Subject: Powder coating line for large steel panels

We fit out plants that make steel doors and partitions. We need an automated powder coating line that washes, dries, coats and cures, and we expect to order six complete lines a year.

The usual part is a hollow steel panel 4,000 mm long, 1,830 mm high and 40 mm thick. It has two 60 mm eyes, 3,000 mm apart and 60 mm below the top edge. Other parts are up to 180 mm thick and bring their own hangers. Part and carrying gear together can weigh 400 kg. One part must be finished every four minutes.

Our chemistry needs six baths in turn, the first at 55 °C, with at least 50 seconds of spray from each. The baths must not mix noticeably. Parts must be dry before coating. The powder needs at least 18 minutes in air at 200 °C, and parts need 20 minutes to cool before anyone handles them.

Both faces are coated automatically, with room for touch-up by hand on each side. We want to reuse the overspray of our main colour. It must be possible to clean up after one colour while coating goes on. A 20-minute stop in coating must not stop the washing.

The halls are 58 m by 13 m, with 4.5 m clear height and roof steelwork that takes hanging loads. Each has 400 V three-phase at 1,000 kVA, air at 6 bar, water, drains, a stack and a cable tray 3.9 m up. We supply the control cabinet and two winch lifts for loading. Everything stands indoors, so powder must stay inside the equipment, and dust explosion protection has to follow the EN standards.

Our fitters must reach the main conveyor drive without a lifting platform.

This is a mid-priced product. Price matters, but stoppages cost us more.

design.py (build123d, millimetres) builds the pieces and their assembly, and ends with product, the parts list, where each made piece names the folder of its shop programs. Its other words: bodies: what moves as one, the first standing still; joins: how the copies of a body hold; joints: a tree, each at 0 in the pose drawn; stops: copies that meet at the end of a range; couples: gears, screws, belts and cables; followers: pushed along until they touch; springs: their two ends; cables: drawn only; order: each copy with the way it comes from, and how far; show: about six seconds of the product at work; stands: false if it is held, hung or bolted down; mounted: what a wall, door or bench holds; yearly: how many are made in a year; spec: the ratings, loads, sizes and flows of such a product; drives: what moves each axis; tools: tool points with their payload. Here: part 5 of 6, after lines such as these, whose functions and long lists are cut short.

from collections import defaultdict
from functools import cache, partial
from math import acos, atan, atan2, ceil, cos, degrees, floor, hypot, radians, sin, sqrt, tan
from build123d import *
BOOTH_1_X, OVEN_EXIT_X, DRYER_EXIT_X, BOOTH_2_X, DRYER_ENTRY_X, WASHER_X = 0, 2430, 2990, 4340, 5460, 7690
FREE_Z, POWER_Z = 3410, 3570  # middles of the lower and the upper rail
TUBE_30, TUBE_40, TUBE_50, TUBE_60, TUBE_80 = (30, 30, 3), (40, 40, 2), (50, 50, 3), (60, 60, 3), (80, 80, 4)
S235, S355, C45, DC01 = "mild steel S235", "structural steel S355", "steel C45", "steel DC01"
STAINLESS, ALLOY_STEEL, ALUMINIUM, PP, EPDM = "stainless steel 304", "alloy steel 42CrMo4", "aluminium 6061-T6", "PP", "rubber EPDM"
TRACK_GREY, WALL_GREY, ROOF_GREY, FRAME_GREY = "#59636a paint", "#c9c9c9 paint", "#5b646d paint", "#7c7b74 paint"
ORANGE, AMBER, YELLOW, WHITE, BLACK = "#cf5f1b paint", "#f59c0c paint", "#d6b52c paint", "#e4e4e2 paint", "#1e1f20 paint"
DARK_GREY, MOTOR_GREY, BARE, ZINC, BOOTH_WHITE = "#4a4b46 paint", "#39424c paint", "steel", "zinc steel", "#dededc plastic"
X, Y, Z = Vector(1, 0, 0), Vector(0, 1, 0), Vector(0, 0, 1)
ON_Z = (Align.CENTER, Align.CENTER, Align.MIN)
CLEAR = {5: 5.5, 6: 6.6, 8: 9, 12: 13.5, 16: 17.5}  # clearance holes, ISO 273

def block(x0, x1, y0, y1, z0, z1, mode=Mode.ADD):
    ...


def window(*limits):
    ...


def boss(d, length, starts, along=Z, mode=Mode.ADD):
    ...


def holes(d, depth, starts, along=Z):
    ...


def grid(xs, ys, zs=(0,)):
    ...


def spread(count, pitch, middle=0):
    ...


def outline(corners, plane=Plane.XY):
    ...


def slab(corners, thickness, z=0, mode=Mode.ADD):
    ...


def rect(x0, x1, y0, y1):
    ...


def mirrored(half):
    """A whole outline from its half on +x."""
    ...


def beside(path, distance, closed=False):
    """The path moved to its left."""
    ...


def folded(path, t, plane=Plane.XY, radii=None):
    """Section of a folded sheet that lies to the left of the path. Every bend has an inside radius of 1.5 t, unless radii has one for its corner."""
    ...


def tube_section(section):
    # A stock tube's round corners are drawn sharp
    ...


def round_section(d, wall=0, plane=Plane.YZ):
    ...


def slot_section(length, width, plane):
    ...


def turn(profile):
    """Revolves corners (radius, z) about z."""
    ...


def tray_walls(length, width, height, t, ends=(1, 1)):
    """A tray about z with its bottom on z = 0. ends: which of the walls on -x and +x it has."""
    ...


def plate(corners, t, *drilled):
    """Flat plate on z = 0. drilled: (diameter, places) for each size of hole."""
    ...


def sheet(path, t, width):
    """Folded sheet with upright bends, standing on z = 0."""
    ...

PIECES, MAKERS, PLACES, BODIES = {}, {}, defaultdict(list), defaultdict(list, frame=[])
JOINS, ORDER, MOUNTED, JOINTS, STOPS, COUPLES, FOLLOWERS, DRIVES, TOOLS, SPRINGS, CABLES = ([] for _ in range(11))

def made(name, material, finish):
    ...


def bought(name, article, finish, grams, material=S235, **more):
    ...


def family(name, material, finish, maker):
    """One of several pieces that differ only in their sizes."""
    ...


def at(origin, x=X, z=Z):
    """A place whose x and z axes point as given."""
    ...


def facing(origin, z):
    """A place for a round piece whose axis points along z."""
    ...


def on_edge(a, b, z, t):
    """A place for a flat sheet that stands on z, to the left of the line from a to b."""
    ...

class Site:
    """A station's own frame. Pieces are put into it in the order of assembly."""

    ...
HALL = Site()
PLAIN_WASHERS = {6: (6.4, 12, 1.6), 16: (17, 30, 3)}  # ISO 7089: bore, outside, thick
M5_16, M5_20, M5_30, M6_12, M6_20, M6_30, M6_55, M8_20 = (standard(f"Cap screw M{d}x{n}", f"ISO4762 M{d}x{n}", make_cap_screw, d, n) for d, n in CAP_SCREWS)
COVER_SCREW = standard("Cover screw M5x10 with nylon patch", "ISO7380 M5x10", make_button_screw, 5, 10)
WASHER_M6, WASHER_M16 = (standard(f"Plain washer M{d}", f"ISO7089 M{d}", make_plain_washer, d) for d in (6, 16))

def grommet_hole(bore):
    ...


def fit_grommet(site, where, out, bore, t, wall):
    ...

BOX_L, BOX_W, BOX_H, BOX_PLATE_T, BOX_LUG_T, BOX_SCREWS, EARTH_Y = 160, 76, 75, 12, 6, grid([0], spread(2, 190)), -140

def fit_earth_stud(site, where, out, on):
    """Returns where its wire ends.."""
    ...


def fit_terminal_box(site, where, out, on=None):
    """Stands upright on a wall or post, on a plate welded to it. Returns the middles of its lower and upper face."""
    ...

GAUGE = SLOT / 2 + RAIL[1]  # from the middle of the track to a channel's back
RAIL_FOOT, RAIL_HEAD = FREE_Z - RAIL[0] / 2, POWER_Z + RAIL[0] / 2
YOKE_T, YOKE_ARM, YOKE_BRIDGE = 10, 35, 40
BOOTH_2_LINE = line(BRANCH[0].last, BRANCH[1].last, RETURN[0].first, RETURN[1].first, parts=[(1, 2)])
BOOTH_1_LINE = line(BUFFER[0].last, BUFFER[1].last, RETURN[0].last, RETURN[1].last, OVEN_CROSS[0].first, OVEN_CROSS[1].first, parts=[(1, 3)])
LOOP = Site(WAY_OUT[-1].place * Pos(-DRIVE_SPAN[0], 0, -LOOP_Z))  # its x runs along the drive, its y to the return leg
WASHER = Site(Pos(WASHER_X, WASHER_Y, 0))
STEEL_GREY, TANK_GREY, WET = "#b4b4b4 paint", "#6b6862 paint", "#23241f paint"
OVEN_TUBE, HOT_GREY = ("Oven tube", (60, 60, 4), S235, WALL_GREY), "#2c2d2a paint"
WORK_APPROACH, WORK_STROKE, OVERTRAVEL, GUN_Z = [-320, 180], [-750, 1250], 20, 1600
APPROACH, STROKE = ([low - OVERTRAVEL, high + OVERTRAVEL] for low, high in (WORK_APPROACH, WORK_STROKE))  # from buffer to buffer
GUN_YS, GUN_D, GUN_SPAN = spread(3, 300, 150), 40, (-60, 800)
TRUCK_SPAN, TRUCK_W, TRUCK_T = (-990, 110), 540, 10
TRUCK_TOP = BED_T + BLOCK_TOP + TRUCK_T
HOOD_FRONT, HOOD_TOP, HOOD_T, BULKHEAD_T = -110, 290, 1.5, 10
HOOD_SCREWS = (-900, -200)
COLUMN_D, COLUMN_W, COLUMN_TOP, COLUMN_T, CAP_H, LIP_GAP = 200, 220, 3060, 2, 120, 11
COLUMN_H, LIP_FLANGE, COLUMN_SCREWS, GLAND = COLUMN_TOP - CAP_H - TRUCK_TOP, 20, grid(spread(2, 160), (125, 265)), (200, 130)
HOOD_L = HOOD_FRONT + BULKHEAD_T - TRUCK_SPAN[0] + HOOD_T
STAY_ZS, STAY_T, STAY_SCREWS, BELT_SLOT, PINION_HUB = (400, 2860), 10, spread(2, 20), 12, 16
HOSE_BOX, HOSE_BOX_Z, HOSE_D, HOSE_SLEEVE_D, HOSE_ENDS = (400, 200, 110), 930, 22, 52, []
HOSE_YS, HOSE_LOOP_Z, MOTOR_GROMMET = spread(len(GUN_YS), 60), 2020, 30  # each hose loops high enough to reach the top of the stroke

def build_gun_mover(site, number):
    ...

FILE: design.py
def cover_gun_mover(truck, number):
    """The side on +y comes off alone, to reach belt, clamp, idler and the motor's screws."""
    bench = truck.aside()
    back = bench.put("Column back", at((-COLUMN_D / 2, 0, TRUCK_TOP), Y, X))
    flanks = {-1: bench.put("Column side", at((0, 0, TRUCK_TOP), -X), -Y, weld=[back])}
    bench.put("Column cap", at((0, 0, COLUMN_TOP), X, -Z), weld=[back, flanks[-1]])
    box = bench.put("Hose box", at((-COLUMN_D / 2 - HOSE_BOX[2], 0, HOSE_BOX_Z), Z, X), -X, weld=[back, flanks[-1]])
    for y, out, _ in grid(HOSE_YS, (-1, 1)):
        fit_grommet(bench, (-COLUMN_D / 2 - HOSE_BOX[2] / 2, y, HOSE_BOX_Z + out * HOSE_BOX[0] / 2), Z * out, HOSE_D + 2, HOOD_T, box)
    truck.fit(bench, f"column {number}", Z, COLUMN_TOP)
    truck.screws(COVER_SCREW, [(COLUMN_T - COLUMN_D / 2, y, z) for y, z, _ in COLUMN_SCREWS], X)
    flanks[1] = truck.put("Column side", Pos(0, 0, TRUCK_TOP), [Y * 25, Z * 20, Y * 250])
    for side in (1, -1):
        truck.screws(COVER_SCREW, grid(STAY_SCREWS, [side * COLUMN_W / 2], STAY_ZS), Y * side)
        truck.put("Sealing lip", at((COLUMN_D / 2, side * LIP_GAP / 2, TRUCK_TOP + COLUMN_H * (side > 0)), Z * -side, X), Y * side, 250, glue=[flanks[side]])
    truck.put("Mover hood", at((HOOD_FRONT + BULKHEAD_T - HOOD_L / 2, 0, HOOD_TOP), -X, -Z), Z, 300)
    for side in (1, -1):
        truck.screws(COVER_SCREW, grid(HOOD_SCREWS, [side * (TRUCK_W / 2 + HOOD_T)], [TRUCK_TOP - TRUCK_T / 2]), Y * side)


# ======================================================================================================================
# Booths: hot-air welded plastic on a steel base. Each is two like halves, one turned round; sizes are those of the half on -x
# ======================================================================================================================
BOOTHS = [(BOOTH_1_X, 17760), (BOOTH_2_X, 19830)]
BOOTH_T, BOOTH_BASE_Z, BOOTH_ROOF_Z, BOOTH_END, BOOTH_SLOT, BOOTH_OPENING = 20, 400, 3130, 2400, 130, 270
CABIN_X, CABIN_YS, LOBBY_X, STAND_X = -800, (-1320, 1300), -545, -490
BOOTH_FLOOR_Z, BOOTH_TOP, WALL_H = BOOTH_BASE_Z + BOOTH_T, BOOTH_ROOF_Z + BOOTH_T, BOOTH_ROOF_Z - BOOTH_BASE_Z - BOOTH_T
MOVER_AT, GUN_SLOT_W, GUN_SLOT_SPARE = (-1190, 320), 60, 60
DUCT_D, DUCT_T, DUCT_R, DUCT_Y, DUCT_Z = 400, 1.5, 400, -1850, 640
RIB_H, RIB_YS, LAMP, LAMP_X, LAMP_YS = 70, (-380, -770, -1130, -1780), (350, 550, 110), -440, (820, 1840)
LAMP_SCREWS = grid([0], spread(2, LAMP[1] + 30))
BRACKETS = [(2330, -490, -190), (0, -720, -420), (-2330, -490, -330)]  # y, and x of the outer and the inner post
BRACKET_Z, BRACKET_FOOT = RAIL_HEAD + YOKE_BRIDGE + TUBE_30[1] / 2, (60, 6, 50)  # foot: wide, thick, beyond each post
BEARER, BOOTH_LEG_X, BOOTH_LEG_Y = (60, 60, 6), 400, 2300  # thick enough to be tapped
BEARERS = [*[(y, 780) for y in spread(5, 600)], *[(side * y, 480) for side in (1, -1) for y in (1750, BOOTH_LEG_Y)]]  # y, half length
FLOOR_SCREWS = [(x, y, 0) for y, half in BEARERS for x in spread(2, 2 * half - 400)]
CURB_X, CURB_TOP, SLOPE_ANGLE, RIB_T = 345, 610, 17, 10  # the floor duct is 690 x 190 inside, as large as the round duct
SUCTION_X, SUCTION_END, SUCTION_TOP = 295, -2160, 850  # inside of the box that leads from it to the port
BOX_AT, DETECTOR_AT, DETECTOR_EYE = (-560, 1500), (-400, 2400), 50  # x and z on the cabin's end wall
SCANNER_AT, BASE_STUDS = (-720, 0), []
BASE_TUBE, BRACKET_TUBE = ("Base tube", TUBE_60, S235, DARK_GREY), ("Bracket tube", TUBE_30, S235, YELLOW)
PLATFORM_AT, PLATFORM_W, DECK_Z, DECK_T, GUARD_RAIL_H, KNEE_H = (-1200, 1890), 1130, 520, 5, 1000, 500
STAIR_W, STAIR_OUT, TREADS, STRINGER_T, STRINGER_DEPTH, TREAD_LIP = 710, 560, 2, 6, 200, 40
RISE, GOING, RAILING_FOOT = DECK_Z / (TREADS + 1), STAIR_OUT / TREADS, 40
PLATFORM_TUBE, RAILING = ("Platform tube", TUBE_40, S235, TANK_GREY), ("Railing", TUBE_30, S235, ORANGE)


@made("Booth floor", PP, BOOTH_WHITE)
def make_booth_floor():
    half = [(STAND_X, BOOTH_END), (STAND_X, CABIN_YS[1]), (CABIN_X, CABIN_YS[1]), (CABIN_X, CABIN_YS[0]), (LOBBY_X, CABIN_YS[0]), (LOBBY_X, -BOOTH_END)]
    return plate([*half, *[(-x, -y) for x, y in half]], BOOTH_T, (CLEAR[6], FLOOR_SCREWS))


@made("Booth bearer", S235, DARK_GREY)
def make_booth_bearer():
    return bearer(BEARERS[0][1])


@made("Booth end bearer", S235, DARK_GREY)
def make_booth_end_bearer():
    return bearer(BEARERS[-1][1])


def bearer(half):
    with BuildPart() as part:
        extrude(tube_section(BEARER), amount=half, both=True)
        holes(6, BEARER[2], grid(spread(2, 2 * half - 400), [0], [BEARER[1] / 2]), -Z)
    return part.part


@made("Gun wall", PP, BOOTH_WHITE)
def make_gun_wall():
    """x runs toward -y from the cabin's end wall."""
    with BuildPart() as part:
        block(0, CABIN_YS[1] - CABIN_YS[0], 0, WALL_H, 0, BOOTH_T)
        for y in GUN_YS:
            middle = Plane((CABIN_YS[1] - MOVER_AT[1] - y, GUN_Z + sum(STROKE) / 2 - BOOTH_FLOOR_Z, 0), x_dir=Y, z_dir=Z)
            extrude(slot_section(STROKE[1] - STROKE[0] + 2 * GUN_SLOT_SPARE, GUN_SLOT_W, middle), amount=BOOTH_T, mode=Mode.SUBTRACT)
    return part.part


@made("Cabin end wall", PP, BOOTH_WHITE)
def make_cabin_end_wall():
    box, detector = (Vector(-BOOTH_OPENING - x, z - BOOTH_FLOOR_Z) for x, z in (BOX_AT, DETECTOR_AT))
    screws = [middle + screw for middle in (box, detector) for screw in BOX_SCREWS]
    return plate(rect(0, -BOOTH_OPENING - CABIN_X - BOOTH_T, 0, WALL_H), BOOTH_T, (5, screws), (DETECTOR_EYE + 2, [detector]))


@bought("Flame detector", "infrared flame detector for powder booths to EN 50177, 24 V, with air-swept lens", "#b3261e plastic", 900, "PC")
def make_flame_detector():
    with BuildPart() as part:
        block(*spread(2, BOX_W), *spread(2, BOX_L), 0, BOX_H)
        block(-15, 15, -105, 105, 0, BOX_LUG_T)
        boss(DETECTOR_EYE, BOOTH_T, [(0, 0, 0)], -Z)
        holes(CLEAR[5], BOX_LUG_T, BOX_SCREWS)
    return part.part


@bought("Safety scanner", "safety laser scanner, 24 V, 270 degrees, 3 m field, on its floor stand", "#d6b52c plastic", 1800, "PC")
def make_safety_scanner():
    """Watches the floor round a gun mover, which stops when someone steps in."""
    with BuildPart() as part:
        block(-55, 55, -55, 55, 0, 110)
        turn([(0, 110), (38, 110), (50, 160), (0, 160)])
    return part.part


def bracket_screws(y, outer, inner):
    return grid((outer - BRACKET_FOOT[2] + 15, inner + BRACKET_FOOT[2] - 15), [y])


@made("Booth roof", PP, BOOTH_WHITE)
def make_booth_roof():
    corners = [(-BOOTH_SLOT, BOOTH_END), (CABIN_X, BOOTH_END), (CABIN_X, CABIN_YS[0]), (LOBBY_X, CABIN_YS[0]), (LOBBY_X, -BOOTH_END), (-BOOTH_SLOT, -BOOTH_END)]
    with BuildPart() as part:
        slab(corners, BOOTH_T)
        for y in LAMP_YS:
            window(*spread(2, LAMP[0] - 50, LAMP_X), *spread(2, LAMP[1] - 50, y), 0, BOOTH_T)
            holes(5, BOOTH_T, [(LAMP_X, y + v, 0) for _, v, _ in LAMP_SCREWS])
        holes(5, BOOTH_T, [screw for bracket in BRACKETS for screw in bracket_screws(*bracket)])
    return part.part


SLOPE_W = floor((-CABIN_X - 2 * BOOTH_T - CURB_X - BOOTH_T * sin(radians(SLOPE_ANGLE))) / cos(radians(SLOPE_ANGLE)))


@made("Floor slope", PP, BOOTH_WHITE)
def make_floor_slope():
    """The draught sweeps powder down it to the floor duct.."""
    return plate(rect(0, SLOPE_W, BOOTH_T - CABIN_YS[1], -CABIN_YS[0] - BOOTH_T), BOOTH_T)


@made("Duct cover", PP, BOOTH_WHITE)
def make_duct_cover():
    """All of the booth's air leaves through its slots, at 15 m/s. It lifts off for cleaning.."""
    with BuildPart() as part:
        block(*spread(2, 2 * (CURB_X + BOOTH_T) - 4), *spread(2, 2 * (CABIN_YS[1] - BOOTH_T) - 4), 0, BOOTH_T)
        with Locations(*grid(spread(2, 2 * CURB_X - 100), spread(8, 310))):
            Box(50, 250, BOOTH_T, align=ON_Z, mode=Mode.SUBTRACT)
    return part.part


def make_cabin_sill(ducted):
    """Closes an end of the floor duct and of the hollow under a slope, or opens the duct into the suction box. x runs from the lobby's wall.."""
    start = LOBBY_X + BOOTH_T
    with BuildPart() as part:
        block(0, SUCTION_X + BOOTH_T - start, 0, SUCTION_TOP - BOOTH_FLOOR_Z, 0, BOOTH_T)
        if ducted:
            window(-CURB_X - start, BOOTH_OPENING - start, 0, CURB_TOP - BOOTH_FLOOR_Z, 0, BOOTH_T)
    return part.part


@made("Suction lid", PP, BOOTH_WHITE)
def make_suction_lid():
    return plate(rect(LOBBY_X + BOOTH_T, SUCTION_X + BOOTH_T, SUCTION_END - BOOTH_T, CABIN_YS[0] + BOOTH_T), BOOTH_T)


@bought("Booth lamp", "dust-tight LED booth lamp 230 V 60 W", "#f6f6f4 plastic", 4500, "PC")
def make_booth_lamp():
    wide, long, high = LAMP
    with BuildPart() as part:
        block(*spread(2, wide), *spread(2, long), 0, high)
        block(-20, 20, *spread(2, long + 60), 0, BOX_LUG_T)
        holes(CLEAR[5], BOX_LUG_T, LAMP_SCREWS)
    return part.part


def make_bracket_foot(span):
    wide, t, beyond = BRACKET_FOOT
    return plate(rect(-beyond, span + beyond, *spread(2, wide)), t, (CLEAR[5], bracket_screws(0, 0, span)))


@made("Platform deck", S235, "#9a9a96 paint")
def make_platform_deck():
    return plate(rect(*spread(2, PLATFORM_W), *spread(2, PLATFORM_W)), DECK_T)


@made("Railing foot", S235, ORANGE)
def make_railing_foot():
    return plate(rect(*spread(2, RAILING_FOOT), *spread(2, RAILING_FOOT)), DECK_T)


@made("Stringer", S235, TANK_GREY)
def make_stringer():
    """x runs out from the platform, y up from the floor."""
    top = DECK_Z - DECK_T
    return plate([(0, top), (0, top - STRINGER_DEPTH - 60), (STAIR_OUT - STRINGER_DEPTH, 0), (STAIR_OUT, 0), (STAIR_OUT, RISE + 10), (40, top)], STRINGER_T)


@made("Tread", S235, TANK_GREY)
def make_tread():
    """Its top is y = 0."""
    depth = GOING - TREAD_LIP
    return sheet([(0, -TREAD_LIP), (0, 0), (-depth, 0), (-depth, -TREAD_LIP)], 3, STAIR_W - 2 * STRINGER_T)

def put_railing(site, a, b, deck):
    """Two posts on the deck with a hand rail on them and a knee rail between."""
    half, along = TUBE_30[0] / 2, (b - a).normalized()
    feet = [site.put("Railing foot", Pos(p + Z * DECK_Z), weld=[deck]) for p in (a, b)]
    posts = [site.strut(RAILING, p + Z * (DECK_Z + DECK_T), p + Z * (DECK_Z + GUARD_RAIL_H - 2 * half), weld=[foot]) for p, foot in zip((a, b), feet)]
    site.strut(RAILING, a + along * half + Z * (DECK_Z + KNEE_H), b - along * half + Z * (DECK_Z + KNEE_H), Z.cross(along), weld=posts)
    site.strut(RAILING, a - along * half + Z * (DECK_Z + GUARD_RAIL_H - half), b + along * half + Z * (DECK_Z + GUARD_RAIL_H - half), weld=posts)
    return posts


def build_platform(half_site, earthed_at, out, guarded):
    """out: the way in which the stair leads down; guarded: the side beside it that has a full railing."""
    site = half_site.within(Pos(PLATFORM_AT))
    bench, reach, under = site.aside(), (PLATFORM_W - TUBE_40[0]) / 2, DECK_Z - DECK_T
    corners = [Vector(x * reach, y * reach) for x, y in rect(-1, 1, -1, 1)]
    legs = [bench.strut(PLATFORM_TUBE, p, p + Z * under, mounted=True) for p in corners]
    edges = {}
    for k, (a, b) in enumerate(zip(corners, [*corners[1:], corners[0]])):
        inset, lift = (b - a).normalized() * TUBE_40[0] / 2, Z * (under - TUBE_40[1] / 2)
        edges[tuple((a + b).normalized())] = bench.strut(PLATFORM_TUBE, a + inset + lift, b - inset + lift, weld=[legs[k], legs[(k + 1) % 4]])
    deck = bench.put("Platform deck", Pos(0, 0, under), weld=list(edges.values()))
    edge, half = (PLATFORM_W - TUBE_30[0]) / 2, TUBE_30[0] / 2
    flanks = [PLATFORM_W / 2 - STRINGER_T / 2, PLATFORM_W / 2 - STAIR_W + STRINGER_T / 2]
    front = next(copy for way, copy in edges.items() if out.dot(Vector(way)) > 0.9)
    stringers = [bench.put("Stringer", at(out * PLATFORM_W / 2 + guarded * v - out.cross(Z) * STRINGER_T / 2, out, out.cross(Z)), out, weld=[leg])
                 for v, leg in zip(flanks, (legs[corners.index(max(corners, key=(out + guarded).dot))], front))]
    for k in range(1, TREADS + 1):
        nose = out * (PLATFORM_W / 2 + k * GOING - TREAD_LIP) + guarded * (sum(flanks) / 2) - out.cross(Z) * (STAIR_W / 2 - STRINGER_T)
        bench.put("Tread", at(nose + Z * (DECK_Z - k * RISE), out, out.cross(Z)), weld=stringers)
    heads = [put_railing(bench, (guarded - out) * edge, (guarded + out) * edge, deck)[1]]
    heads.append(put_railing(bench, (out - guarded) * edge, out * edge + guarded * (flanks[1] + STRINGER_T / 2 - half), deck)[1])
    put_railing(bench, Vector(edge - 800, -edge), Vector(edge, -edge), deck)
    slant = round(degrees(atan2(RISE, GOING)))
    for v, head, stringer in zip((edge, flanks[1] + STRINGER_T / 2 - half), heads, stringers):
        start = out * PLATFORM_W / 2 + guarded * v
        foot = start + out * (STAIR_OUT + half)
        newel = bench.strut(RAILING, foot, foot + Z * (DECK_Z + GUARD_RAIL_H - round(STAIR_OUT * tan(radians(slant)))), weld=[stringer])
        for z in (KNEE_H, GUARD_RAIL_H - 3 * half - 10):
            bench.strut(RAILING, start + Z * (DECK_Z + z), start + out * STAIR_OUT + Z * (DECK_Z + z - STAIR_OUT * tan(radians(slant))), guarded, mitre=-slant, weld=[head, newel])
    site.fit(bench, f"platform {len(PLACES['Platform deck'])}", -X, 400)
    stud = fit_earth_stud(half_site, corners[1] + PLATFORM_AT + X * TUBE_40[0] / 2 + Z * 200, X, legs[1])
    half_site.lead(6, stud, (earthed_at.X, stud.Y, stud.Z), earthed_at)


def raise_booth_walls(site, deck, ducted):
    t, (south, north) = BOOTH_T, CABIN_YS
    kind, low, high = ("Booth wall", t, PP, BOOTH_WHITE), BOOTH_FLOOR_Z, BOOTH_ROOF_Z
    slope = Vector(-cos(radians(SLOPE_ANGLE)), 0, sin(radians(SLOPE_ANGLE)))
    curb = site.wall(("Duct curb", *kind[1:]), (-CURB_X, south + t), (-CURB_X, north - t), low, CURB_TOP, Z, weld=[deck])
    ramp = site.put("Floor slope", at((CABIN_X + t - slope.X * SLOPE_W, 0, CURB_TOP), slope, Vector(slope.Z, 0, -slope.X)))
    gun_wall = site.put("Gun wall", on_edge((CABIN_X, north), (CABIN_X, south), low, t), -X, weld=[deck, ramp])
    end_wall = site.put("Cabin end wall", on_edge((-BOOTH_OPENING, north), (CABIN_X + t, north), low, t), Y, weld=[deck, gun_wall, curb, ramp])
    step = site.wall(kind, (CABIN_X + t, south), (LOBBY_X + t, south), low, high, weld=[deck, gun_wall, ramp])
    lobby = site.wall(kind, (LOBBY_X, south), (LOBBY_X, -BOOTH_END), low, high, ports=[(LOBBY_X, DUCT_Y, DUCT_Z, DUCT_D - 2 * DUCT_T)] * ducted, weld=[deck, step])
    jamb = site.wall(kind, (LOBBY_X + t, -BOOTH_END), (-BOOTH_OPENING, -BOOTH_END), low, high, weld=[deck, lobby])
    return curb, (gun_wall, end_wall, step, lobby, jamb)


def close_floor_duct(site, deck, curb, walls, ducted):
    t, south, low, (_, _, step, lobby, _) = BOOTH_T, CABIN_YS[0], BOOTH_FLOOR_Z, walls
    sill_name = lambda ported: family(f"Cabin sill{' with port' * ported}", PP, BOOTH_WHITE, lambda: make_cabin_sill(ported))
    sill = site.put(sill_name(ducted), on_edge((LOBBY_X + t, south), (SUCTION_X, south), low, t), Z, weld=[deck, step, curb])
    if ducted:  # two plain sills are the suction box's other walls
        flank = site.put(sill_name(False), on_edge((SUCTION_X, south), (SUCTION_X, SUCTION_END), low, t), Z, weld=[deck, sill])
        back = site.put(sill_name(False), on_edge((SUCTION_X + t, SUCTION_END), (LOBBY_X + t, SUCTION_END), low, t), Z, weld=[deck, flank, lobby])
        site.put("Suction lid", Pos(0, 0, SUCTION_TOP), [Z * (BOOTH_TOP - SUCTION_TOP), X * -1500], weld=[sill, flank, back, lobby])


def roof_booth_half(site, walls, runner):
    """Returns the earth stud on its side of the base."""
    bench, (south, north) = site.aside(), CABIN_YS
    roof = bench.put("Booth roof", Pos(0, 0, BOOTH_ROOF_Z))
    rib = ("Roof rib", RIB_T, PP, BOOTH_WHITE)
    for a, b in (((-BOOTH_SLOT, -BOOTH_END), (-BOOTH_SLOT, BOOTH_END)), ((CABIN_X, BOOTH_END), (CABIN_X, south))):
        bench.wall(rib, a, b, BOOTH_TOP, BOOTH_TOP + RIB_H, Z, weld=[roof])
    for y in RIB_YS:
        bench.wall(rib, (CABIN_X + RIB_T if y > south else LOBBY_X, y), (-BOOTH_SLOT - RIB_T, y), BOOTH_TOP, BOOTH_TOP + RIB_H, Z, weld=[roof])
    for y in LAMP_YS:
        bench.put("Booth lamp", Pos(LAMP_X, y, BOOTH_TOP))
        bench.screws(M5_20, [(LAMP_X, y + v, BOOTH_TOP + BOX_LUG_T) for _, v, _ in LAMP_SCREWS], Z)
    site.fit(bench, f"booth roof {len(PLACES['Booth roof'])}", -X, 700)
    JOINS.extend([roof, wall, "weld"] for wall in walls)
    foot, top = fit_terminal_box(site, (BOX_AT[0], north, BOX_AT[1]), Y)
    face = site.within(at((DETECTOR_AT[0], north, DETECTOR_AT[1]), -X, Y))
    face.put("Flame detector", way=[Z * 100, X * 700])
    face.screws(M5_20, [(x, y, BOX_LUG_T) for x, y, _ in BOX_SCREWS], Z)
    site.lead(6, top + X * 20, (top.X + 20, top.Y, 2000), (DETECTOR_AT[0], top.Y, 2000), (DETECTOR_AT[0], top.Y, DETECTOR_AT[1] - BOX_L / 2))
    site.put("Safety scanner", Pos(SCANNER_AT), -X, mounted=True)
    site.lead(6, foot - X * 20, (foot.X - 20, foot.Y, 10), (foot.X - 20, SCANNER_AT[1], 10), (SCANNER_AT[0] + 55, SCANNER_AT[1], 10))
    side, over = CABIN_X - 15, BOOTH_TOP + RIB_H + 15
    site.lead(8, top, (top.X, top.Y, 3000), (side, top.Y, 3000), (side, top.Y, over), (LAMP_X, top.Y, over), (LAMP_X, LAMP_YS[1] - LAMP[1] / 2, over))
    site.lead(8, (LAMP_X + 50, LAMP_YS[1] - LAMP[1] / 2, over), (LAMP_X + 50, LAMP_YS[0] + LAMP[1] / 2, over))
    for k, z in enumerate((GLAND[1] - 93, GLAND[1] - 107)):
        site.lead(12, foot + X * 20 * k, (foot.X + 20 * k, foot.Y, z), (foot.X + 20 * k, foot.Y + 150, z), (MOVER_AT[0] + 330, foot.Y + 150, z), (MOVER_AT[0] + 330, MOVER_AT[1] + 700, z))
    stud = fit_earth_stud(site, (-BOOTH_LEG_X - TUBE_60[0] / 2, foot.Y + 25, BOOTH_BASE_Z - 1.5 * TUBE_60[1]), -X, runner)
    site.lead(6, foot + Y * 25, (foot.X, stud.Y, stud.Z), stud)
    return stud


def build_booth(x, y, outer):
    """outer: the half that faces away from the other booth."""
    site, deep, track = HALL.within(Pos(x, y, 0)), TUBE_60[1], (BOOTH_1_LINE, BOOTH_2_LINE)[outer]
    bench = site.aside()
    runners = [bench.strut(BASE_TUBE, (u, -BOOTH_END + 60, BOOTH_BASE_Z - 1.5 * deep), (u, BOOTH_END - 60, BOOTH_BASE_Z - 1.5 * deep)) for u in spread(2, 2 * BOOTH_LEG_X)]
    for runner, u in zip(runners, spread(2, 2 * BOOTH_LEG_X)):
        for v in spread(3, BOOTH_LEG_Y):
            bench.strut(BASE_TUBE, (u, v, 0), (u, v, BOOTH_BASE_Z - 2 * deep), -Z, mounted=True, weld=[runner])
    for v, half in BEARERS:
        bench.put("Booth bearer" if half == BEARERS[0][1] else "Booth end bearer", Pos(0, v, BOOTH_BASE_Z - deep / 2), weld=runners)
    site.fit(bench, f"booth base {len(PLACES['Booth floor']) + 1}")
    deck = site.put("Booth floor", Pos(0, 0, BOOTH_BASE_Z))
    for name, z in ((WASHER_M6, BOOTH_FLOOR_Z), (M6_30, BOOTH_FLOOR_Z + PLAIN_WASHERS[6][2])):
        site.screws(name, [(u, v, z) for u, v, _ in FLOOR_SCREWS], Z)
    halves = [site.within(Rot(0, 0, angle)) for angle in (0, 180)]
    curbs, walls = zip(*[raise_booth_walls(half, deck, k == outer) for k, half in enumerate(halves)])
    for k, half in enumerate(halves):
        close_floor_duct(half, deck, curbs[k], walls[k], k == outer)
    site.put("Duct cover", Pos(0, 0, CURB_TOP), [Z * (BOOTH_TOP - CURB_TOP), X * -1500], rests=curbs)
    studs = [roof_booth_half(*side) for side in zip(halves, walls, runners)]
    BASE_STUDS.extend(half.point(*stud) for half, stud in zip(halves, studs))
    for (v, reach, inner), (_, _, opposite) in zip(BRACKETS, reversed(BRACKETS)):
        bench = site.aside()
        bar = bench.strut(BRACKET_TUBE, (reach - TUBE_30[0] / 2, v, BRACKET_Z), (TUBE_30[0] / 2 - reach, v, BRACKET_Z))
        for start, end in ((reach, inner), (-opposite, -reach)):
            posts = [bench.strut(BRACKET_TUBE, (u, v, BOOTH_TOP + BRACKET_FOOT[1]), (u, v, BRACKET_Z - TUBE_30[1] / 2), -Z, weld=[bar]) for u in (start, end)]
            bench.put(family(f"Bracket foot {end - start}", S235, YELLOW, lambda span=end - start: make_bracket_foot(span)), Pos(start, v, BOOTH_TOP), -Z, weld=posts)
        site.fit(bench, f"bracket {len(PLACES['Booth floor'])} at {v}", Z, 500)
        seats = bracket_screws(v, reach, inner) + bracket_screws(v, -opposite, -reach)
        site.screws(M5_20, [(u, w, BOOTH_TOP + BRACKET_FOOT[1]) for u, w, _ in seats], Z, path=[Z * 30, Y * 100, Z * 700])
        on_bar = fit_earth_stud(site, (-130, v + TUBE_30[0] / 2, BRACKET_Z), Y, bar)  # it stands on plastic, so a wire bonds it to the track
        on_rail = fit_earth_stud(site, (-GAUGE, v + 150, POWER_Z), -X, track.rails_at(site.point(0, v + 150, 0), POWER_Z, -1)[0])
        site.lead(6, on_bar, (on_bar.X, on_rail.Y, on_bar.Z), (on_bar.X, on_rail.Y, on_rail.Z), on_rail)
    for k, half in enumerate(halves):
        number, bench = len(PLACES["Mover bed"]) + 1, half.within(Pos(MOVER_AT)).aside()
        build_gun_mover(bench, number)
        half.fit(bench, f"gun mover {number}", [Z * 20, -X * 440, Z * 4000])
        build_platform(half, studs[k], *((Y, -X) if k == outer else (-X, Y)))


def build_booths():
    for outer, (x, y) in enumerate(BOOTHS):
        build_booth(x, y, outer)


# ======================================================================================================================
# Recovery: booth 1 draws through the cyclone into filter 1, booth 2 straight into filter 2
# ======================================================================================================================
CYCLONE = Site(Pos(-1960, 14810, 0))
CYCLONE_T, BARREL_R, CONE_R, CONE_Z, BARREL_Z, INLET_Z, SCROLL_H, MOUTH_W = 2, 470, 130, 590, 1850, 2860, 440, 430
INLET_R, OUTLET_R, OUTLET_REACH = 560, 450, 520
INLET_REACH = BOOTHS[0][1] + DUCT_Y - DUCT_R - CYCLONE.place.position.Y
VORTEX_R, VORTEX_L, SEAM = 250, 800, 0.1  # a rolled shell's edges stand this many degrees apart
CONE_LAND, CONE_COLLAR, CONE_KNUCKLE, POT_FLANGE, POT_SCREWS = 80, 25, 6, 13, grid(spread(2, 160), spread(2, 160))
STAND_HALF, STAND_TOP, STAND_RAIL_ZS, CONE_PLATE_T, LUG = 510, 2060, (552, 800), 8, (65, 140, 8)
STAND_TUBE, CYCLONE_GREY = ("Stand tube", TUBE_60, S235, ORANGE), "#d4d4d2 paint"
FILTERS = [(-1590, 12300), (6260, BOOTHS[1][1] - DUCT_Y)]
FILTER_W, FILTER_L, FILTER_H, FILTER_FOOT, FILTER_RAIL_Z, FILTER_T, DOOR_FRAME_T = 940, 1800, 3320, 350, 900, 2, 5
FILTER_IN_W, FILTER_IN_L = FILTER_W - 2 * TUBE_50[0], FILTER_L - 2 * TUBE_50[0]
DOOR_ROWS, DOOR_GAP, DOOR_LAP = [("Low door", 400, 880), ("Cartridge door", 920, 1910), ("Fan door", 2170, 3270)], 10, 30
DOOR_W = FILTER_IN_L // 3 - DOOR_GAP
DOOR_YS, GRILLE, GRILLES = spread(3, DOOR_W + DOOR_GAP), (390, 530), grid(spread(2, 440), spread(3, 580))
CARTRIDGE_D, CARTRIDGE_L, CARTRIDGES, TUBE_SHEET_Z, FAN_DECK_Z = 300, 900, grid(spread(2, 440), spread(5, 335)), 2040, 2500
CARTRIDGE_BORE, CARTRIDGE_EARS, CARTRIDGE_EAR_T = 210, spread(2, 350), 6
FAN_LEAD_Y, FAN_LEAD_D, FAN_GLAND, PULSE_LEAD_D, PULSE_AXIS = 290, 14, (190, 480), 14, 150
CARTRIDGE_SCREWS = [(x + u, y, 0) for x, y, _ in CARTRIDGES for u in CARTRIDGE_EARS]
DECK_SHEET_T, FAN_SCREWS, PULSE_SCREWS = 8, grid(spread(2, 560), spread(2, 560)), grid(spread(2, 170), spread(2, 200))
FAN_HATCH, FAN_PLATE_LAP, FAN_PLATE_SCREWS, TOP_RAIL, TOP_SCREW_YS = (620, 1460), 40, grid(spread(2, 660), spread(4, 480)), (50, 50, 5), spread(4, 520)
TOP_SCREWS = grid(spread(2, FILTER_W - TOP_RAIL[0]), TOP_SCREW_YS)
POWDER_BIN, INLET_BAFFLE, VENT, VENT_Z, FILTER_BOX_Y = (390, 460, 250), (480, 280, 460), (450, 800), 1500, -560
FILTER_STUD = ("Filter stud", (60, 30, 3), S235, FRAME_GREY)  # behind each mullion and opposite it, against the fan's suction
DUCT_FLANGE, DUCT_SEAMS, ISOLATOR_L = (460, 8), 3, 670
FILTER_TUBE, FILTER_GREY = ("Filter tube", TUBE_50, S235, FRAME_GREY), "#cbcbcb paint"
CENTRE_XS, CENTRE_YS, CENTRE_H, CENTRE_BAND, CENTRE_T, CENTRE_DECK_Z = (2580, 3270), (17280, 18330), 1830, 250, 2, 300
DUST_HOSE_D, SPIGOT_L, DUST_PORT_X, DUST_PORT_Z = 100, 40, 200, 420  # the powder centre is drawn off into filter 2
DUST_HOSE_R, DUST_HOSE_RUN = 400, 550  # that hose's bends on the floor, and the run in which it sinks there
HOPPER_W, CENTRE_LEAD_D, CENTRE_LEAD_Z = 460, 14, 900
CENTRE_D, CENTRE_W, HOPPER_SCREWS = CENTRE_XS[1] - CENTRE_XS[0], CENTRE_YS[1] - CENTRE_YS[0], grid(spread(2, 500), spread(2, 500))


def make_shell(radius, height):
    with BuildPart() as part:
        revolve(outline(rect(radius - CYCLONE_T, radius, 0, height), Plane.XZ), Axis.Z, 360 - SEAM)
    return part.part


@made("Cyclone barrel", DC01, CYCLONE_GREY)
def make_cyclone_barrel():
    return make_shell(BARREL_R, INLET_Z - BARREL_Z)


@made("Vortex tube", DC01, CYCLONE_GREY)
def make_vortex_tube():
    return make_shell(VORTEX_R, VORTEX_L)


CONE_PATH = [(CONE_LAND, 0), (CONE_R, 0), (BARREL_R, BARREL_Z - CONE_Z - CONE_COLLAR), (BARREL_R, BARREL_Z - CONE_Z)]  # of its outer face


@made("Cyclone cone", DC01, CYCLONE_GREY)
def make_cyclone_cone():
    with BuildPart() as part:
        with BuildSketch(Plane.XZ) as section:
            Polygon(*CONE_PATH, *reversed(beside(CONE_PATH, CYCLONE_T)), align=None)
            for face, radius in ((CONE_PATH, CONE_KNUCKLE + CYCLONE_T), (beside(CONE_PATH, CYCLONE_T), CONE_KNUCKLE)):
                fillet([section.vertices().sort_by_distance((*corner, 0))[0] for corner in face[1:-1]], radius)
        revolve(axis=Axis.Z)
    return part.part


def scroll_gap(radius):
    """Degrees of a scroll's round that its mouth takes."""
    return degrees(acos((radius - MOUTH_W) / radius))


def make_scroll_wall(radius, reach):
    """Comes in along -y at x = radius and winds clockwise."""
    high = SCROLL_H - 2 * CYCLONE_T
    with BuildPart() as part:
        block(radius - CYCLONE_T, radius, 0, reach - CYCLONE_T, 0, high)
        revolve(outline(rect(radius - CYCLONE_T, radius, 0, high), Plane.XZ), Axis((0, 0, 0), -Z), 360 - scroll_gap(radius))
    return part.part


def make_scroll_plate(radius, reach, bore):
    with BuildPart() as part:
        boss(2 * radius, CYCLONE_T, [(0, 0, 0)])
        block(radius - MOUTH_W, radius, 0, reach - CYCLONE_T, 0, CYCLONE_T)
        if bore:
            holes(2 * bore, CYCLONE_T, [(0, 0, 0)])
    return part.part


@made("Mouth plate", DC01, "#8e8e8c paint")
def make_mouth_plate():
    return plate(rect(*spread(2, MOUTH_W), *spread(2, SCROLL_H)), CYCLONE_T, (DUCT_D - 2 * DUCT_T, [(0, 0, 0)]))


@made("Cyclone lug", S235, CYCLONE_GREY)
def make_cyclone_lug():
    out, high, t = LUG
    return plate([(0, 0), (out, 0), (out, 15), (10, high), (0, high)], t)


@made("Cone plate", S235, ORANGE)
def make_cone_plate():
    return plate(rect(-170, 170, *spread(2, 2 * STAND_HALF + 40)), CONE_PLATE_T, (2 * CONE_LAND, [(0, 0, 0)]), (6, POT_SCREWS))


@bought("Powder pump", "sieve pot with gasket and dense-phase powder pump, 24 V, 6 bar", "#55585a paint", 9000, ALUMINIUM)
def make_powder_pump():
    with BuildPart() as part:
        block(-100, 100, -100, 100, 0, POT_FLANGE)
        turn([(0, 0), (0, 260), (40, 260), (75, 160), (75, 0)])
        holes(140, 150, [(0, 0, 0)])
        holes(CLEAR[6], POT_FLANGE, POT_SCREWS)
    return part.part


def make_duct(length):
    with BuildPart() as part:
        extrude(round_section(DUCT_D, DUCT_T), amount=length, dir=X)
    return part.part


@bought("Duct bend", "duct bend 400 x 1.5, 90 degrees, of four segments with standing seams", "#c2c2c0 paint", 9200, DC01)
def make_duct_bend():
    """Starts along x and turns toward y."""
    centre = Axis((0, DUCT_R, 0), Z)
    with BuildPart() as part:
        revolve(round_section(DUCT_D, DUCT_T), centre, 90)
        for angle in spread(DUCT_SEAMS, 90 / (DUCT_SEAMS + 1), 45):
            revolve(round_section(DUCT_D + 8, 5).rotate(centre, angle - 0.5), centre, 1)
    return part.part


@made("Duct flange", S235, DARK_GREY)
def make_duct_flange():
    with BuildPart() as part:
        boss(*DUCT_FLANGE, [(0, 0, 0)])
        holes(DUCT_D - 2 * DUCT_T, DUCT_FLANGE[1], [(0, 0, 0)])
    return part.part


@bought("Isolation flap", "explosion isolation flap valve DN400 to EN 16447, with weld ends", "#c2c2c0 paint", 45000)
def make_isolation_flap():
    """The air holds it open."""
    with BuildPart() as part:
        boss(DUCT_D, ISOLATOR_L, [(0, 0, 0)], X)
        block(50, ISOLATOR_L - 50, *spread(2, DUCT_D + 30), *spread(2, DUCT_D + 30))
        holes(DUCT_D - 2 * DUCT_T, ISOLATOR_L, [(0, 0, 0)], X)
    return part.part


def lay_duct(start, moves):
    """moves: after the first heading, a length for each straight, a new heading for each bend, or the name of a fitting."""
    bench, point, heading, laid = HALL.aside(), Vector(start), moves[0], []
    for move in moves[1:]:
        along = at(point, heading, Z if abs(heading.Z) < 0.5 else Y)
        if isinstance(move, Vector):
            name, place, step = "Duct bend", at(point, heading, heading.cross(move)), (heading + move) * DUCT_R
        elif move == "Duct flange":
            name, place, step = move, facing(point, heading), heading * DUCT_FLANGE[1]
        elif move == "Isolation flap":
            name, place, step = move, along, heading * ISOLATOR_L
        else:
            name, place, step = f"Duct {move:.0f}", along, heading * move
            bought(name, f"welded duct 400 x 1.5, {move:.0f} long", "#c2c2c0 paint", round(14.7 * move), DC01)(lambda length=move: make_duct(length))
        laid.append(bench.put(name, place, heading, weld=laid[-1:]))
        point, heading = point + step, move if isinstance(move, Vector) else heading
    return bench, laid


def put_scroll(site, label, radius, reach, bores, **joins):
    """A flat spiral housing on z = 0. bores: of its lower and its upper plate."""
    lid = lambda bore: family(f"{label} ring {2 * bore}" if bore else "Cyclone lid", DC01, CYCLONE_GREY if bore else WHITE, lambda: make_scroll_plate(radius, reach, bore))
    low = site.put(lid(bores[0]), **joins)
    wall = site.put(family(f"{label} wall", DC01, CYCLONE_GREY, lambda: make_scroll_wall(radius, reach)), Pos(0, 0, CYCLONE_T), weld=[low])
    x, y = radius - MOUTH_W, ceil(radius * sin(radians(scroll_gap(radius))))
    site.wall((f"{label} cheek", CYCLONE_T, DC01, CYCLONE_GREY), (x, reach - CYCLONE_T), (x, y), CYCLONE_T, SCROLL_H - CYCLONE_T, Z, SCROLL_H, weld=[low])
    high = site.put(lid(bores[1]), Pos(0, 0, SCROLL_H - CYCLONE_T), weld=[wall])
    mouth = site.put("Mouth plate", at((radius - MOUTH_W / 2, reach, SCROLL_H / 2), X, -Y), Y, weld=[low, high])
    return low, high, mouth


def build_cyclone():
    site, half = CYCLONE, TUBE_60[0] / 2
    corners = [Vector(x, y) for x, y in rect(*spread(2, 2 * STAND_HALF), *spread(2, 2 * STAND_HALF))]
    posts = [site.strut(STAND_TUBE, p, p + Z * STAND_TOP, mounted=True) for p in corners]
    rails = [[], []]
    for k, (a, b) in enumerate(zip(corners, [*corners[1:], corners[0]])):
        along = (b - a).normalized()
        for level, z in zip(rails, (STAND_RAIL_ZS[k % 2], STAND_TOP - half)):
            level.append(site.strut(STAND_TUBE, a + along * half + Z * z, b - along * half + Z * z, along.cross(Z), weld=[posts[k], posts[(k + 1) % 4]]))
    seat = site.put("Cone plate", Pos(0, 0, CONE_Z - CONE_PLATE_T), weld=rails[0][::2])
    under = site.within(at((0, 0, CONE_Z - CONE_PLATE_T), X, -Z))
    under.put("Powder pump")
    under.screws(M6_20, [(x, y, POT_FLANGE) for x, y, _ in POT_SCREWS], Z)
    bench = site.aside()
    cone = bench.put("Cyclone cone", Pos(0, 0, CONE_Z))
    barrel = bench.put("Cyclone barrel", Pos(0, 0, BARREL_Z) * Rot(0, 0, 45), weld=[cone])
    lugs = [bench.put("Cyclone lug", Rot(0, 0, 90 * k - 90) * at((BARREL_R, LUG[2] / 2, STAND_TOP), X, -Y), weld=[barrel]) for k in range(4)]
    _, lid, inlet = put_scroll(bench.within(Pos(0, 0, INLET_Z)), "Inlet", INLET_R, INLET_REACH, (BARREL_R - CYCLONE_T, VORTEX_R), weld=[barrel])
    bench.put("Vortex tube", Pos(0, 0, INLET_Z + SCROLL_H - VORTEX_L), Z, VORTEX_L + 20, weld=[lid])
    head = site.within(at((0, 0, INLET_Z + 2 * SCROLL_H), X, -Z)).aside()
    _, base, outlet = put_scroll(head, "Outlet", OUTLET_R, OUTLET_REACH, (0, VORTEX_R - CYCLONE_T))
    bench.fit(head, "cyclone head")
    site.fit(bench, "cyclone", Z, STAND_TOP - CONE_Z + 50)
    JOINS.extend([[base, lid, "weld"], [cone, seat, "weld"], *[[lug, rail, "weld"] for lug, rail in zip(lugs, rails[1])]])
    return inlet, outlet


def door_screws(low, high):
    return grid(spread(2, DOOR_W - DOOR_LAP), spread(3, (high - low - DOOR_LAP) / 2))


def make_door(low, high, port):
    """The one with the port is welded in. Suction draws the others onto a strip of foam tape, which is left off"""
    return plate(rect(*spread(2, DOOR_W), *spread(2, high - low)), FILTER_T, (DUCT_D - 2 * DUCT_T, [(0, DUCT_Z - (low + high) / 2, 0)]) if port else (CLEAR[5], door_screws(low, high)))


@made("Door frame", S235, FRAME_GREY)
def make_door_frame():
    """y runs up from the floor. Behind the fan doors a transom closes the fan deck's edge"""
    with BuildPart() as part:
        block(*spread(2, FILTER_IN_L), FILTER_FOOT + TUBE_50[1], FILTER_H - TUBE_50[1], 0, DOOR_FRAME_T)
        for _, low, high in DOOR_ROWS:
            with Locations(*grid(DOOR_YS, [(low + high) / 2])):
                Box(DOOR_W - 2 * DOOR_LAP, high - low - 2 * DOOR_LAP, DOOR_FRAME_T, align=ON_Z, mode=Mode.SUBTRACT)
            holes(5, DOOR_FRAME_T, [(x + u, (low + high) / 2 + y, 0) for x in DOOR_YS for u, y, _ in door_screws(low, high)])
        block(*spread(2, FILTER_IN_L), *spread(2, 2 * DOOR_LAP, FAN_DECK_Z + DECK_SHEET_T / 2), 0, DOOR_FRAME_T)
    return part.part


def filter_deck(*drilled):
    """Fills the cabinet between its panels, notched round the posts."""
    x, y, u, v = FILTER_W / 2 - FILTER_T - DOOR_FRAME_T, FILTER_L / 2 - FILTER_T, FILTER_IN_W / 2 - 1, FILTER_IN_L / 2 - 1
    return plate(mirrored([(u, -y), (u, -v), (x, -v), (x, v), (u, v), (u, y)]), DECK_SHEET_T, *drilled)


@made("Filter floor", S235, FRAME_GREY)
def make_filter_floor():
    return filter_deck()


@made("Filter floor with port", S235, FRAME_GREY)
def make_filter_floor_with_port():
    return filter_deck((DUST_HOSE_D - 10, [(DUST_PORT_X, 0, 0)]))


@bought("Hose spigot", f"weld-on spigot with collar and clip for suction hose {DUST_HOSE_D}", "#c2c2c0 paint", 260, DC01)
def make_hose_spigot():
    r = DUST_HOSE_D / 2
    with BuildPart() as part:
        turn([(r - 5, 0), (r + 12, 0), (r + 12, 2), (r - 3, 2), (r - 3, SPIGOT_L), (r - 5, SPIGOT_L)])
    return part.part


@made("Tube sheet", S235, FRAME_GREY)
def make_tube_sheet():
    return filter_deck((CARTRIDGE_BORE, CARTRIDGES), (6, CARTRIDGE_SCREWS + PULSE_SCREWS))


@made("Fan deck", S235, FRAME_GREY)
def make_fan_deck():
    """Fan and pulse tank lift out through its hatch and the screwed top."""
    with BuildPart() as part:
        add(filter_deck((8, FAN_PLATE_SCREWS)))
        window(*spread(2, FAN_HATCH[0]), *spread(2, FAN_HATCH[1]), 0, DECK_SHEET_T)
    return part.part


@made("Fan plate", S235, FRAME_GREY)
def make_fan_plate():
    corners = rect(*(edge for side in FAN_HATCH for edge in spread(2, side + 2 * FAN_PLATE_LAP)))
    return plate(corners, DECK_SHEET_T, (450, [(0, 0, 0)]), (8, FAN_SCREWS), (CLEAR[8], FAN_PLATE_SCREWS))


@made("Filter top rail", S235, FRAME_GREY)
def make_filter_top_rail():
    with BuildPart() as part:
        extrude(tube_section(TOP_RAIL), amount=FILTER_IN_L / 2, both=True)
        holes(5, TOP_RAIL[2], grid(TOP_SCREW_YS, [0], [TOP_RAIL[1] / 2]), -Z)
    return part.part


@made("Powder bin", DC01, FILTER_GREY)
def make_powder_bin():
    """Catches what is pulsed off the cartridges, and comes out through a low door.."""
    with BuildPart() as part:
        tray_walls(*POWDER_BIN, HOOD_T)
    return part.part


@made("Inlet baffle", DC01, FILTER_GREY)
def make_inlet_baffle():
    """Stands round the port and turns the air upward, so that the bins lie in still air.."""
    wide, deep, high = INLET_BAFFLE
    return sheet([(0, -wide / 2), (deep, -wide / 2), (deep, wide / 2), (0, wide / 2)], FILTER_T, high)


@bought("Explosion vent", f"flameless explosion vent to EN 16009, {VENT[0]} x {VENT[1]}, opens at 0.05 bar, on a weld-on frame", "stainless steel", 48000, STAINLESS)
def make_explosion_vent():
    wide, high = VENT
    with BuildPart() as part:
        block(*spread(2, wide + 80), *spread(2, high + 80), 0, 10)
        extrude(outline([(-high / 2, 10), (high / 2, 10), (high / 2, 380), (0, 330), (-high / 2, 80)], Plane.YZ), amount=wide / 2, both=True)
    return part.part


@made("Vent panel", DC01, FILTER_GREY)
def make_vent_panel():
    """The cabinet's back."""
    with BuildPart() as part:
        block(*spread(2, FILTER_IN_L), FILTER_RAIL_Z + TUBE_50[1] / 2, FILTER_H - TUBE_50[1], 0, FILTER_T)
        window(*spread(2, VENT[0]), *spread(2, VENT[1], VENT_Z), 0, FILTER_T)
        holes(grommet_hole(PULSE_LEAD_D + 1), FILTER_T, [(FILTER_BOX_Y, TUBE_SHEET_Z + DECK_SHEET_T + PULSE_AXIS, 0)])
    return part.part


@made("Filter top", S235, FRAME_GREY)
def make_filter_top():
    with BuildPart() as part:
        block(*spread(2, FILTER_W - 10), *spread(2, FILTER_L - 10), 0, FILTER_T)
        with Locations(*GRILLES):
            Box(GRILLE[0] - 30, GRILLE[1] - 30, FILTER_T, align=ON_Z, mode=Mode.SUBTRACT)
        holes(grommet_hole(FAN_LEAD_D + 1), FILTER_T, [(0, FAN_LEAD_Y, 0)])
        holes(CLEAR[6], FILTER_T, TOP_SCREWS)  # a size wider, for the scatter of the welded frame
    return part.part


@made("Grille", DC01, "#f2f2f0 paint")
def make_grille():
    with BuildPart() as part:
        block(*spread(2, GRILLE[0]), *spread(2, GRILLE[1]), 0, FILTER_T)
        with GridLocations(75, 160, 4, 3):
            Box(20, 135, FILTER_T, align=ON_Z, mode=Mode.SUBTRACT)
    return part.part


@bought("Cartridge", "pleated membrane filter cartridge 300 x 900 with two-bolt top and gasket", "#e9e6da plastic", 3900, "PET")
def make_cartridge():
    """Hangs under the tube sheet and comes out through the cartridge doors."""
    with BuildPart() as part:
        boss(CARTRIDGE_D, CARTRIDGE_L, [(0, 0, 0)], -Z)
        extrude(slot_section(2 * CARTRIDGE_EARS[1] + 30, 30, Plane.XY), amount=-CARTRIDGE_EAR_T)
        holes(CARTRIDGE_BORE, CARTRIDGE_L - 10, [(0, 0, 0)], -Z)
        holes(7, CARTRIDGE_EAR_T, grid(CARTRIDGE_EARS, [0]), -Z)
    return part.part


@bought("Pulse tank", "pulse-jet air tank, 6 bar, with five 24 V valves, blow pipes and timer", "#35507a paint", 28000)
def make_pulse_tank():
    with BuildPart() as part:
        boss(140, 1400, [(0, -700, PULSE_AXIS)], Y)
        for y in spread(2, 1300):
            block(-25, 25, *spread(2, 10, y), 0, 100)
        block(-25, 25, -655, 655, 0, 12)
        for _, y, _ in PULSE_SCREWS[:2]:
            block(-100, 100, *spread(2, 30, y), 0, 12)
        boss(30, 540, grid([-270], spread(5, 335), [170]), X)
        holes(CLEAR[6], 12, PULSE_SCREWS)
    return part.part


@bought("Filter fan", "centrifugal plug fan 400 V 18.5 kW, 10500 m3/h at 4.6 kPa, with air-flow switch", MOTOR_GREY, 170000)
def make_filter_fan():
    with BuildPart() as part:
        block(-300, 300, -300, 300, 0, 12)
        turn([(0, 12), (280, 12), (280, 250), (155, 250), (155, 760), (0, 760)])
        block(-60, 60, 0, FAN_GLAND[0], *spread(2, 120, FAN_GLAND[1]))  # the motor's terminal box
        holes(440, 230, [(0, 0, 0)])
        window(-300, 300, -120, 120, 40, 220)
        holes(CLEAR[8], 12, FAN_SCREWS)
    return part.part

def build_filter(number):
    """Its doors face -x. Filter 1 takes its duct at the end toward +y, filter 2 at the middle door."""
    site, half = HALL.within(Pos(FILTERS[number])), TUBE_50[0] / 2
    corners = [Vector(x, y) for x, y in rect(*spread(2, FILTER_W - 2 * half), *spread(2, FILTER_L - 2 * half))]
    posts = [site.strut(FILTER_TUBE, p, p + Z * FILTER_H, mounted=True) for p in corners]
    levels, ends = (FILTER_FOOT + half, FILTER_RAIL_Z, FILTER_H - half), []
    for k, (a, b) in enumerate(zip(corners, [*corners[1:], corners[0]])):
        along = (b - a).normalized()
        ends.append((a + along * half, b - along * half, along.cross(Z), [posts[k], posts[(k + 1) % 4]]))
    rail = lambda a, b, out, held, z: site.strut(FILTER_TUBE, a + Z * z, b + Z * z, out, weld=held)
    low = [rail(*end, levels[0]) for end in ends]
    bottom = site.put(f"Filter floor{' with port' * number}", Pos(0, 0, FILTER_FOOT + 2 * half), weld=low)
    if number:
        site.put("Hose spigot", facing((DUST_PORT_X, 0, FILTER_FOOT + 2 * half), -Z), -Z, weld=[bottom])
    front, back, inside = -FILTER_W / 2 + FILTER_T, FILTER_W / 2 - DOOR_FRAME_T, FILTER_FOOT + 2 * half + DECK_SHEET_T
    frame = site.put("Door frame", at((front + DOOR_FRAME_T, 0, 0), -Y, -X), -X, weld=[low[3], *ends[3][3]])
    port = CYCLONE.point(OUTLET_R - MOUTH_W / 2, 0, 0).X - FILTERS[0][0], FILTER_L / 2, DUCT_Z, DUCT_D - 2 * DUCT_T
    inlet_bay, baffle = (1, Pos(front + DOOR_FRAME_T, 0, inside)) if number else (2, at((port[0], FILTER_L / 2 - FILTER_T, inside), -Y))
    site.put("Inlet baffle", baffle, weld=[bottom])
    stud_x, stud_ys = front + DOOR_FRAME_T + FILTER_STUD[1][0] / 2, spread(2, DOOR_W + DOOR_GAP)
    mullions = [site.strut(FILTER_STUD, (stud_x, y, inside), (stud_x, y, TUBE_SHEET_Z), X, weld=[frame, bottom]) for y in stud_ys]
    tube_sheet = site.put("Tube sheet", Pos(0, 0, TUBE_SHEET_Z), Z, FILTER_H - TUBE_SHEET_Z, weld=[frame, *mullions])
    for k, (x, y, _) in enumerate(CARTRIDGES):
        site.put("Cartridge", Pos(x, y, TUBE_SHEET_Z), None if k else [Z * -170, X * FILTER_W])
    site.screws(M6_12, [(x, y, TUBE_SHEET_Z - CARTRIDGE_EAR_T) for x, y, _ in CARTRIDGE_SCREWS], -Z)
    site.put("Pulse tank", Pos(0, 0, TUBE_SHEET_Z + DECK_SHEET_T))
    site.screws(M6_20, [(x, y, TUBE_SHEET_Z + DECK_SHEET_T + 12) for x, y, _ in PULSE_SCREWS], Z)
    fan_deck = site.put("Fan deck", Pos(0, 0, FAN_DECK_Z), Z, FILTER_H - FAN_DECK_Z, weld=[frame])
    seat = site.within(Pos(0, 0, FAN_DECK_Z + 2 * DECK_SHEET_T))
    seat.put("Fan plate", Pos(0, 0, -DECK_SHEET_T), Z, FILTER_H - FAN_DECK_Z)
    seat.screws(M8_20, FAN_PLATE_SCREWS, Z)
    seat.put("Filter fan", travel=FILTER_H - FAN_DECK_Z)
    seat.screws(M8_20, [(x, y, 12) for x, y, _ in FAN_SCREWS], Z)
    for k, (a, b, out, held) in enumerate(ends):
        if k % 2:
            site.put("Filter top rail", at((a + b) / 2 + Z * levels[2], Y), out, weld=held)
        else:
            rail(a, b, out, held, levels[2])
    waist = [rail(*end, levels[1]) for end in ends[:3]]
    studs = [site.strut(FILTER_STUD, (-stud_x, y, levels[1] + half), (-stud_x, y, TUBE_SHEET_Z), X, weld=[waist[1], tube_sheet]) for y in stud_ys]
    panels = []
    for k, (a, b, out, held) in enumerate(ends[:3]):
        face = [tuple(p + out * (half - DOOR_FRAME_T * (k == 1)))[:2] for p in (a, b)]
        panels.append(site.wall(("Low panel", FILTER_T, DC01, FILTER_GREY), *face, levels[0] + half, levels[1] - half, ports=[port] * (k == 2 and not number), weld=held))
        if k != 1:
            site.wall(("High panel", FILTER_T, DC01, FILTER_GREY), *face, levels[1] + half, levels[2] - half, weld=held)
    vented = site.put("Vent panel", at((back - FILTER_T, 0, 0), Y, X), X, weld=[*ends[1][3], *studs, tube_sheet, fan_deck])
    site.put("Explosion vent", at((back, 0, VENT_Z), Y, X), X, weld=[vented])
    top = site.put("Filter top", Pos(0, 0, FILTER_H))
    site.screws(COVER_SCREW, [(x, y, FILTER_H + FILTER_T) for x, y, _ in TOP_SCREWS], Z)
    for x, y, _ in GRILLES:
        site.put("Grille", Pos(x, y, FILTER_H + FILTER_T), weld=[top])
    for x, y, _ in grid(spread(2, -POWDER_BIN[0] - 2), DOOR_YS[:inlet_bay] + DOOR_YS[inlet_bay + 1 :]):
        site.put("Powder bin", Pos(x, y, inside), [Z * DOOR_LAP, X * (front - POWDER_BIN[0] / 2 - 20 - x)], rests=[bottom])
    inlet, seats = panels[2], []
    for label, z0, z1 in DOOR_ROWS:
        for y in DOOR_YS:
            ported = bool(number) and z0 < DUCT_Z and not y
            name = family(f"{label}{' with port' * ported}", DC01, FILTER_GREY, lambda sizes=(z0, z1, ported): make_door(*sizes))
            door = site.put(name, at((front, y, (z0 + z1) / 2), -Y, -X), -X, weld=[frame] * ported)
            inlet = door if ported else inlet
            seats += [(front - FILTER_T, y + u, (z0 + z1) / 2 + v) for u, v, _ in door_screws(z0, z1) if not ported]
    site.screws(COVER_SCREW, seats, -X)
    foot, lead = fit_terminal_box(site, (back, FILTER_BOX_Y, 1400), X, vented)
    over, gland, port = FILTER_H + 70, Vector(0, *FAN_GLAND) + Z * (FAN_DECK_Z + 2 * DECK_SHEET_T), Vector(back, FILTER_BOX_Y, TUBE_SHEET_Z + DECK_SHEET_T + PULSE_AXIS)
    fit_grommet(site, (0, FAN_LEAD_Y, FILTER_H + FILTER_T), Z, FAN_LEAD_D + 1, FILTER_T, top)
    fit_grommet(site, port, X, PULSE_LEAD_D + 1, FILTER_T, vented)
    site.lead(FAN_LEAD_D, lead + X * 20, (lead.X + 20, lead.Y, over), (lead.X + 20, FAN_LEAD_Y, over), (0, FAN_LEAD_Y, over), (0, FAN_LEAD_Y, gland.Z), gland)
    site.lead(PULSE_LEAD_D, lead, (lead.X, lead.Y, port.Z), (70, port.Y, port.Z))
    if not number:  # the cyclone's powder pump is fed from this box too
        start, pot = site.point(*foot), CYCLONE.point(75, 0, CONE_Z - 110)
        x, y = pot.X + 125, pot.Y - 110
        HALL.lead(6, start, (start.X, start.Y, 4), (start.X, y, 4), (x, y, 4), (x, y, pot.Z), (x, pot.Y, pot.Z), pot)
    return inlet


@made("Centre shell", DC01, FILTER_GREY)
def make_centre_shell():
    """Two sides and the back; it is open toward -x."""
    with BuildPart() as part:
        extrude(folded([(0, -CENTRE_W / 2), (CENTRE_D, -CENTRE_W / 2), (CENTRE_D, CENTRE_W / 2), (0, CENTRE_W / 2)], CENTRE_T), amount=CENTRE_H - 3 * CENTRE_T, dir=Z)
        holes(DUST_HOSE_D - 10, CENTRE_T, [(CENTRE_D, 0, DUST_PORT_Z)], -X)
        holes(grommet_hole(CENTRE_LEAD_D + 1), CENTRE_T, [(CENTRE_D / 2, CENTRE_W / 2, CENTRE_LEAD_Z)], -Y)
    return part.part


@made("Centre hood", DC01, "#d5561a paint")
def make_centre_hood():
    """Top and front band; y runs up from the top of the shell."""
    return sheet([(CENTRE_D - 3 * CENTRE_T, CENTRE_T), (-3 * CENTRE_T, CENTRE_T), (-3 * CENTRE_T, -CENTRE_BAND)], CENTRE_T, CENTRE_W)


@made("Centre deck", S235, HOT_GREY)
def make_centre_deck():
    return plate(rect(0, CENTRE_D - 4 * CENTRE_T, *spread(2, CENTRE_W - 2 * CENTRE_T)), DECK_SHEET_T, (6, [(CENTRE_D / 2 + x, y, 0) for x, y, _ in HOPPER_SCREWS]))


@made("Centre baffle", DC01, HOT_GREY)
def make_centre_baffle():
    """Dust is drawn off through its slots, and a hose behind it."""
    with BuildPart() as part:
        block(*spread(2, CENTRE_W - 2 * CENTRE_T), 0, CENTRE_H - CENTRE_DECK_Z - 20, 0, CENTRE_T)
        with Locations(*grid([0], spread(3, 200, 1000))):
            Box(CENTRE_W - 200, 30, CENTRE_T, align=ON_Z, mode=Mode.SUBTRACT)
    return part.part


@bought("Powder hopper", "fluidised polypropylene hopper 120 l with vibrating sieve, level probe and twelve injectors with gun sockets, 24 V, 6 bar", "#33363a plastic", 24000, PP)
def make_powder_hopper():
    with BuildPart() as part:
        block(-265, 265, -265, 265, 0, 12)
        block(*spread(2, HOPPER_W), *spread(2, HOPPER_W), 12, 650)
        boss(300, 200, [(0, 0, 650)])
        boss(24, 120, grid((-190, 190), spread(6, 70), [650]))
        holes(CLEAR[6], 12, HOPPER_SCREWS)
    return part.part
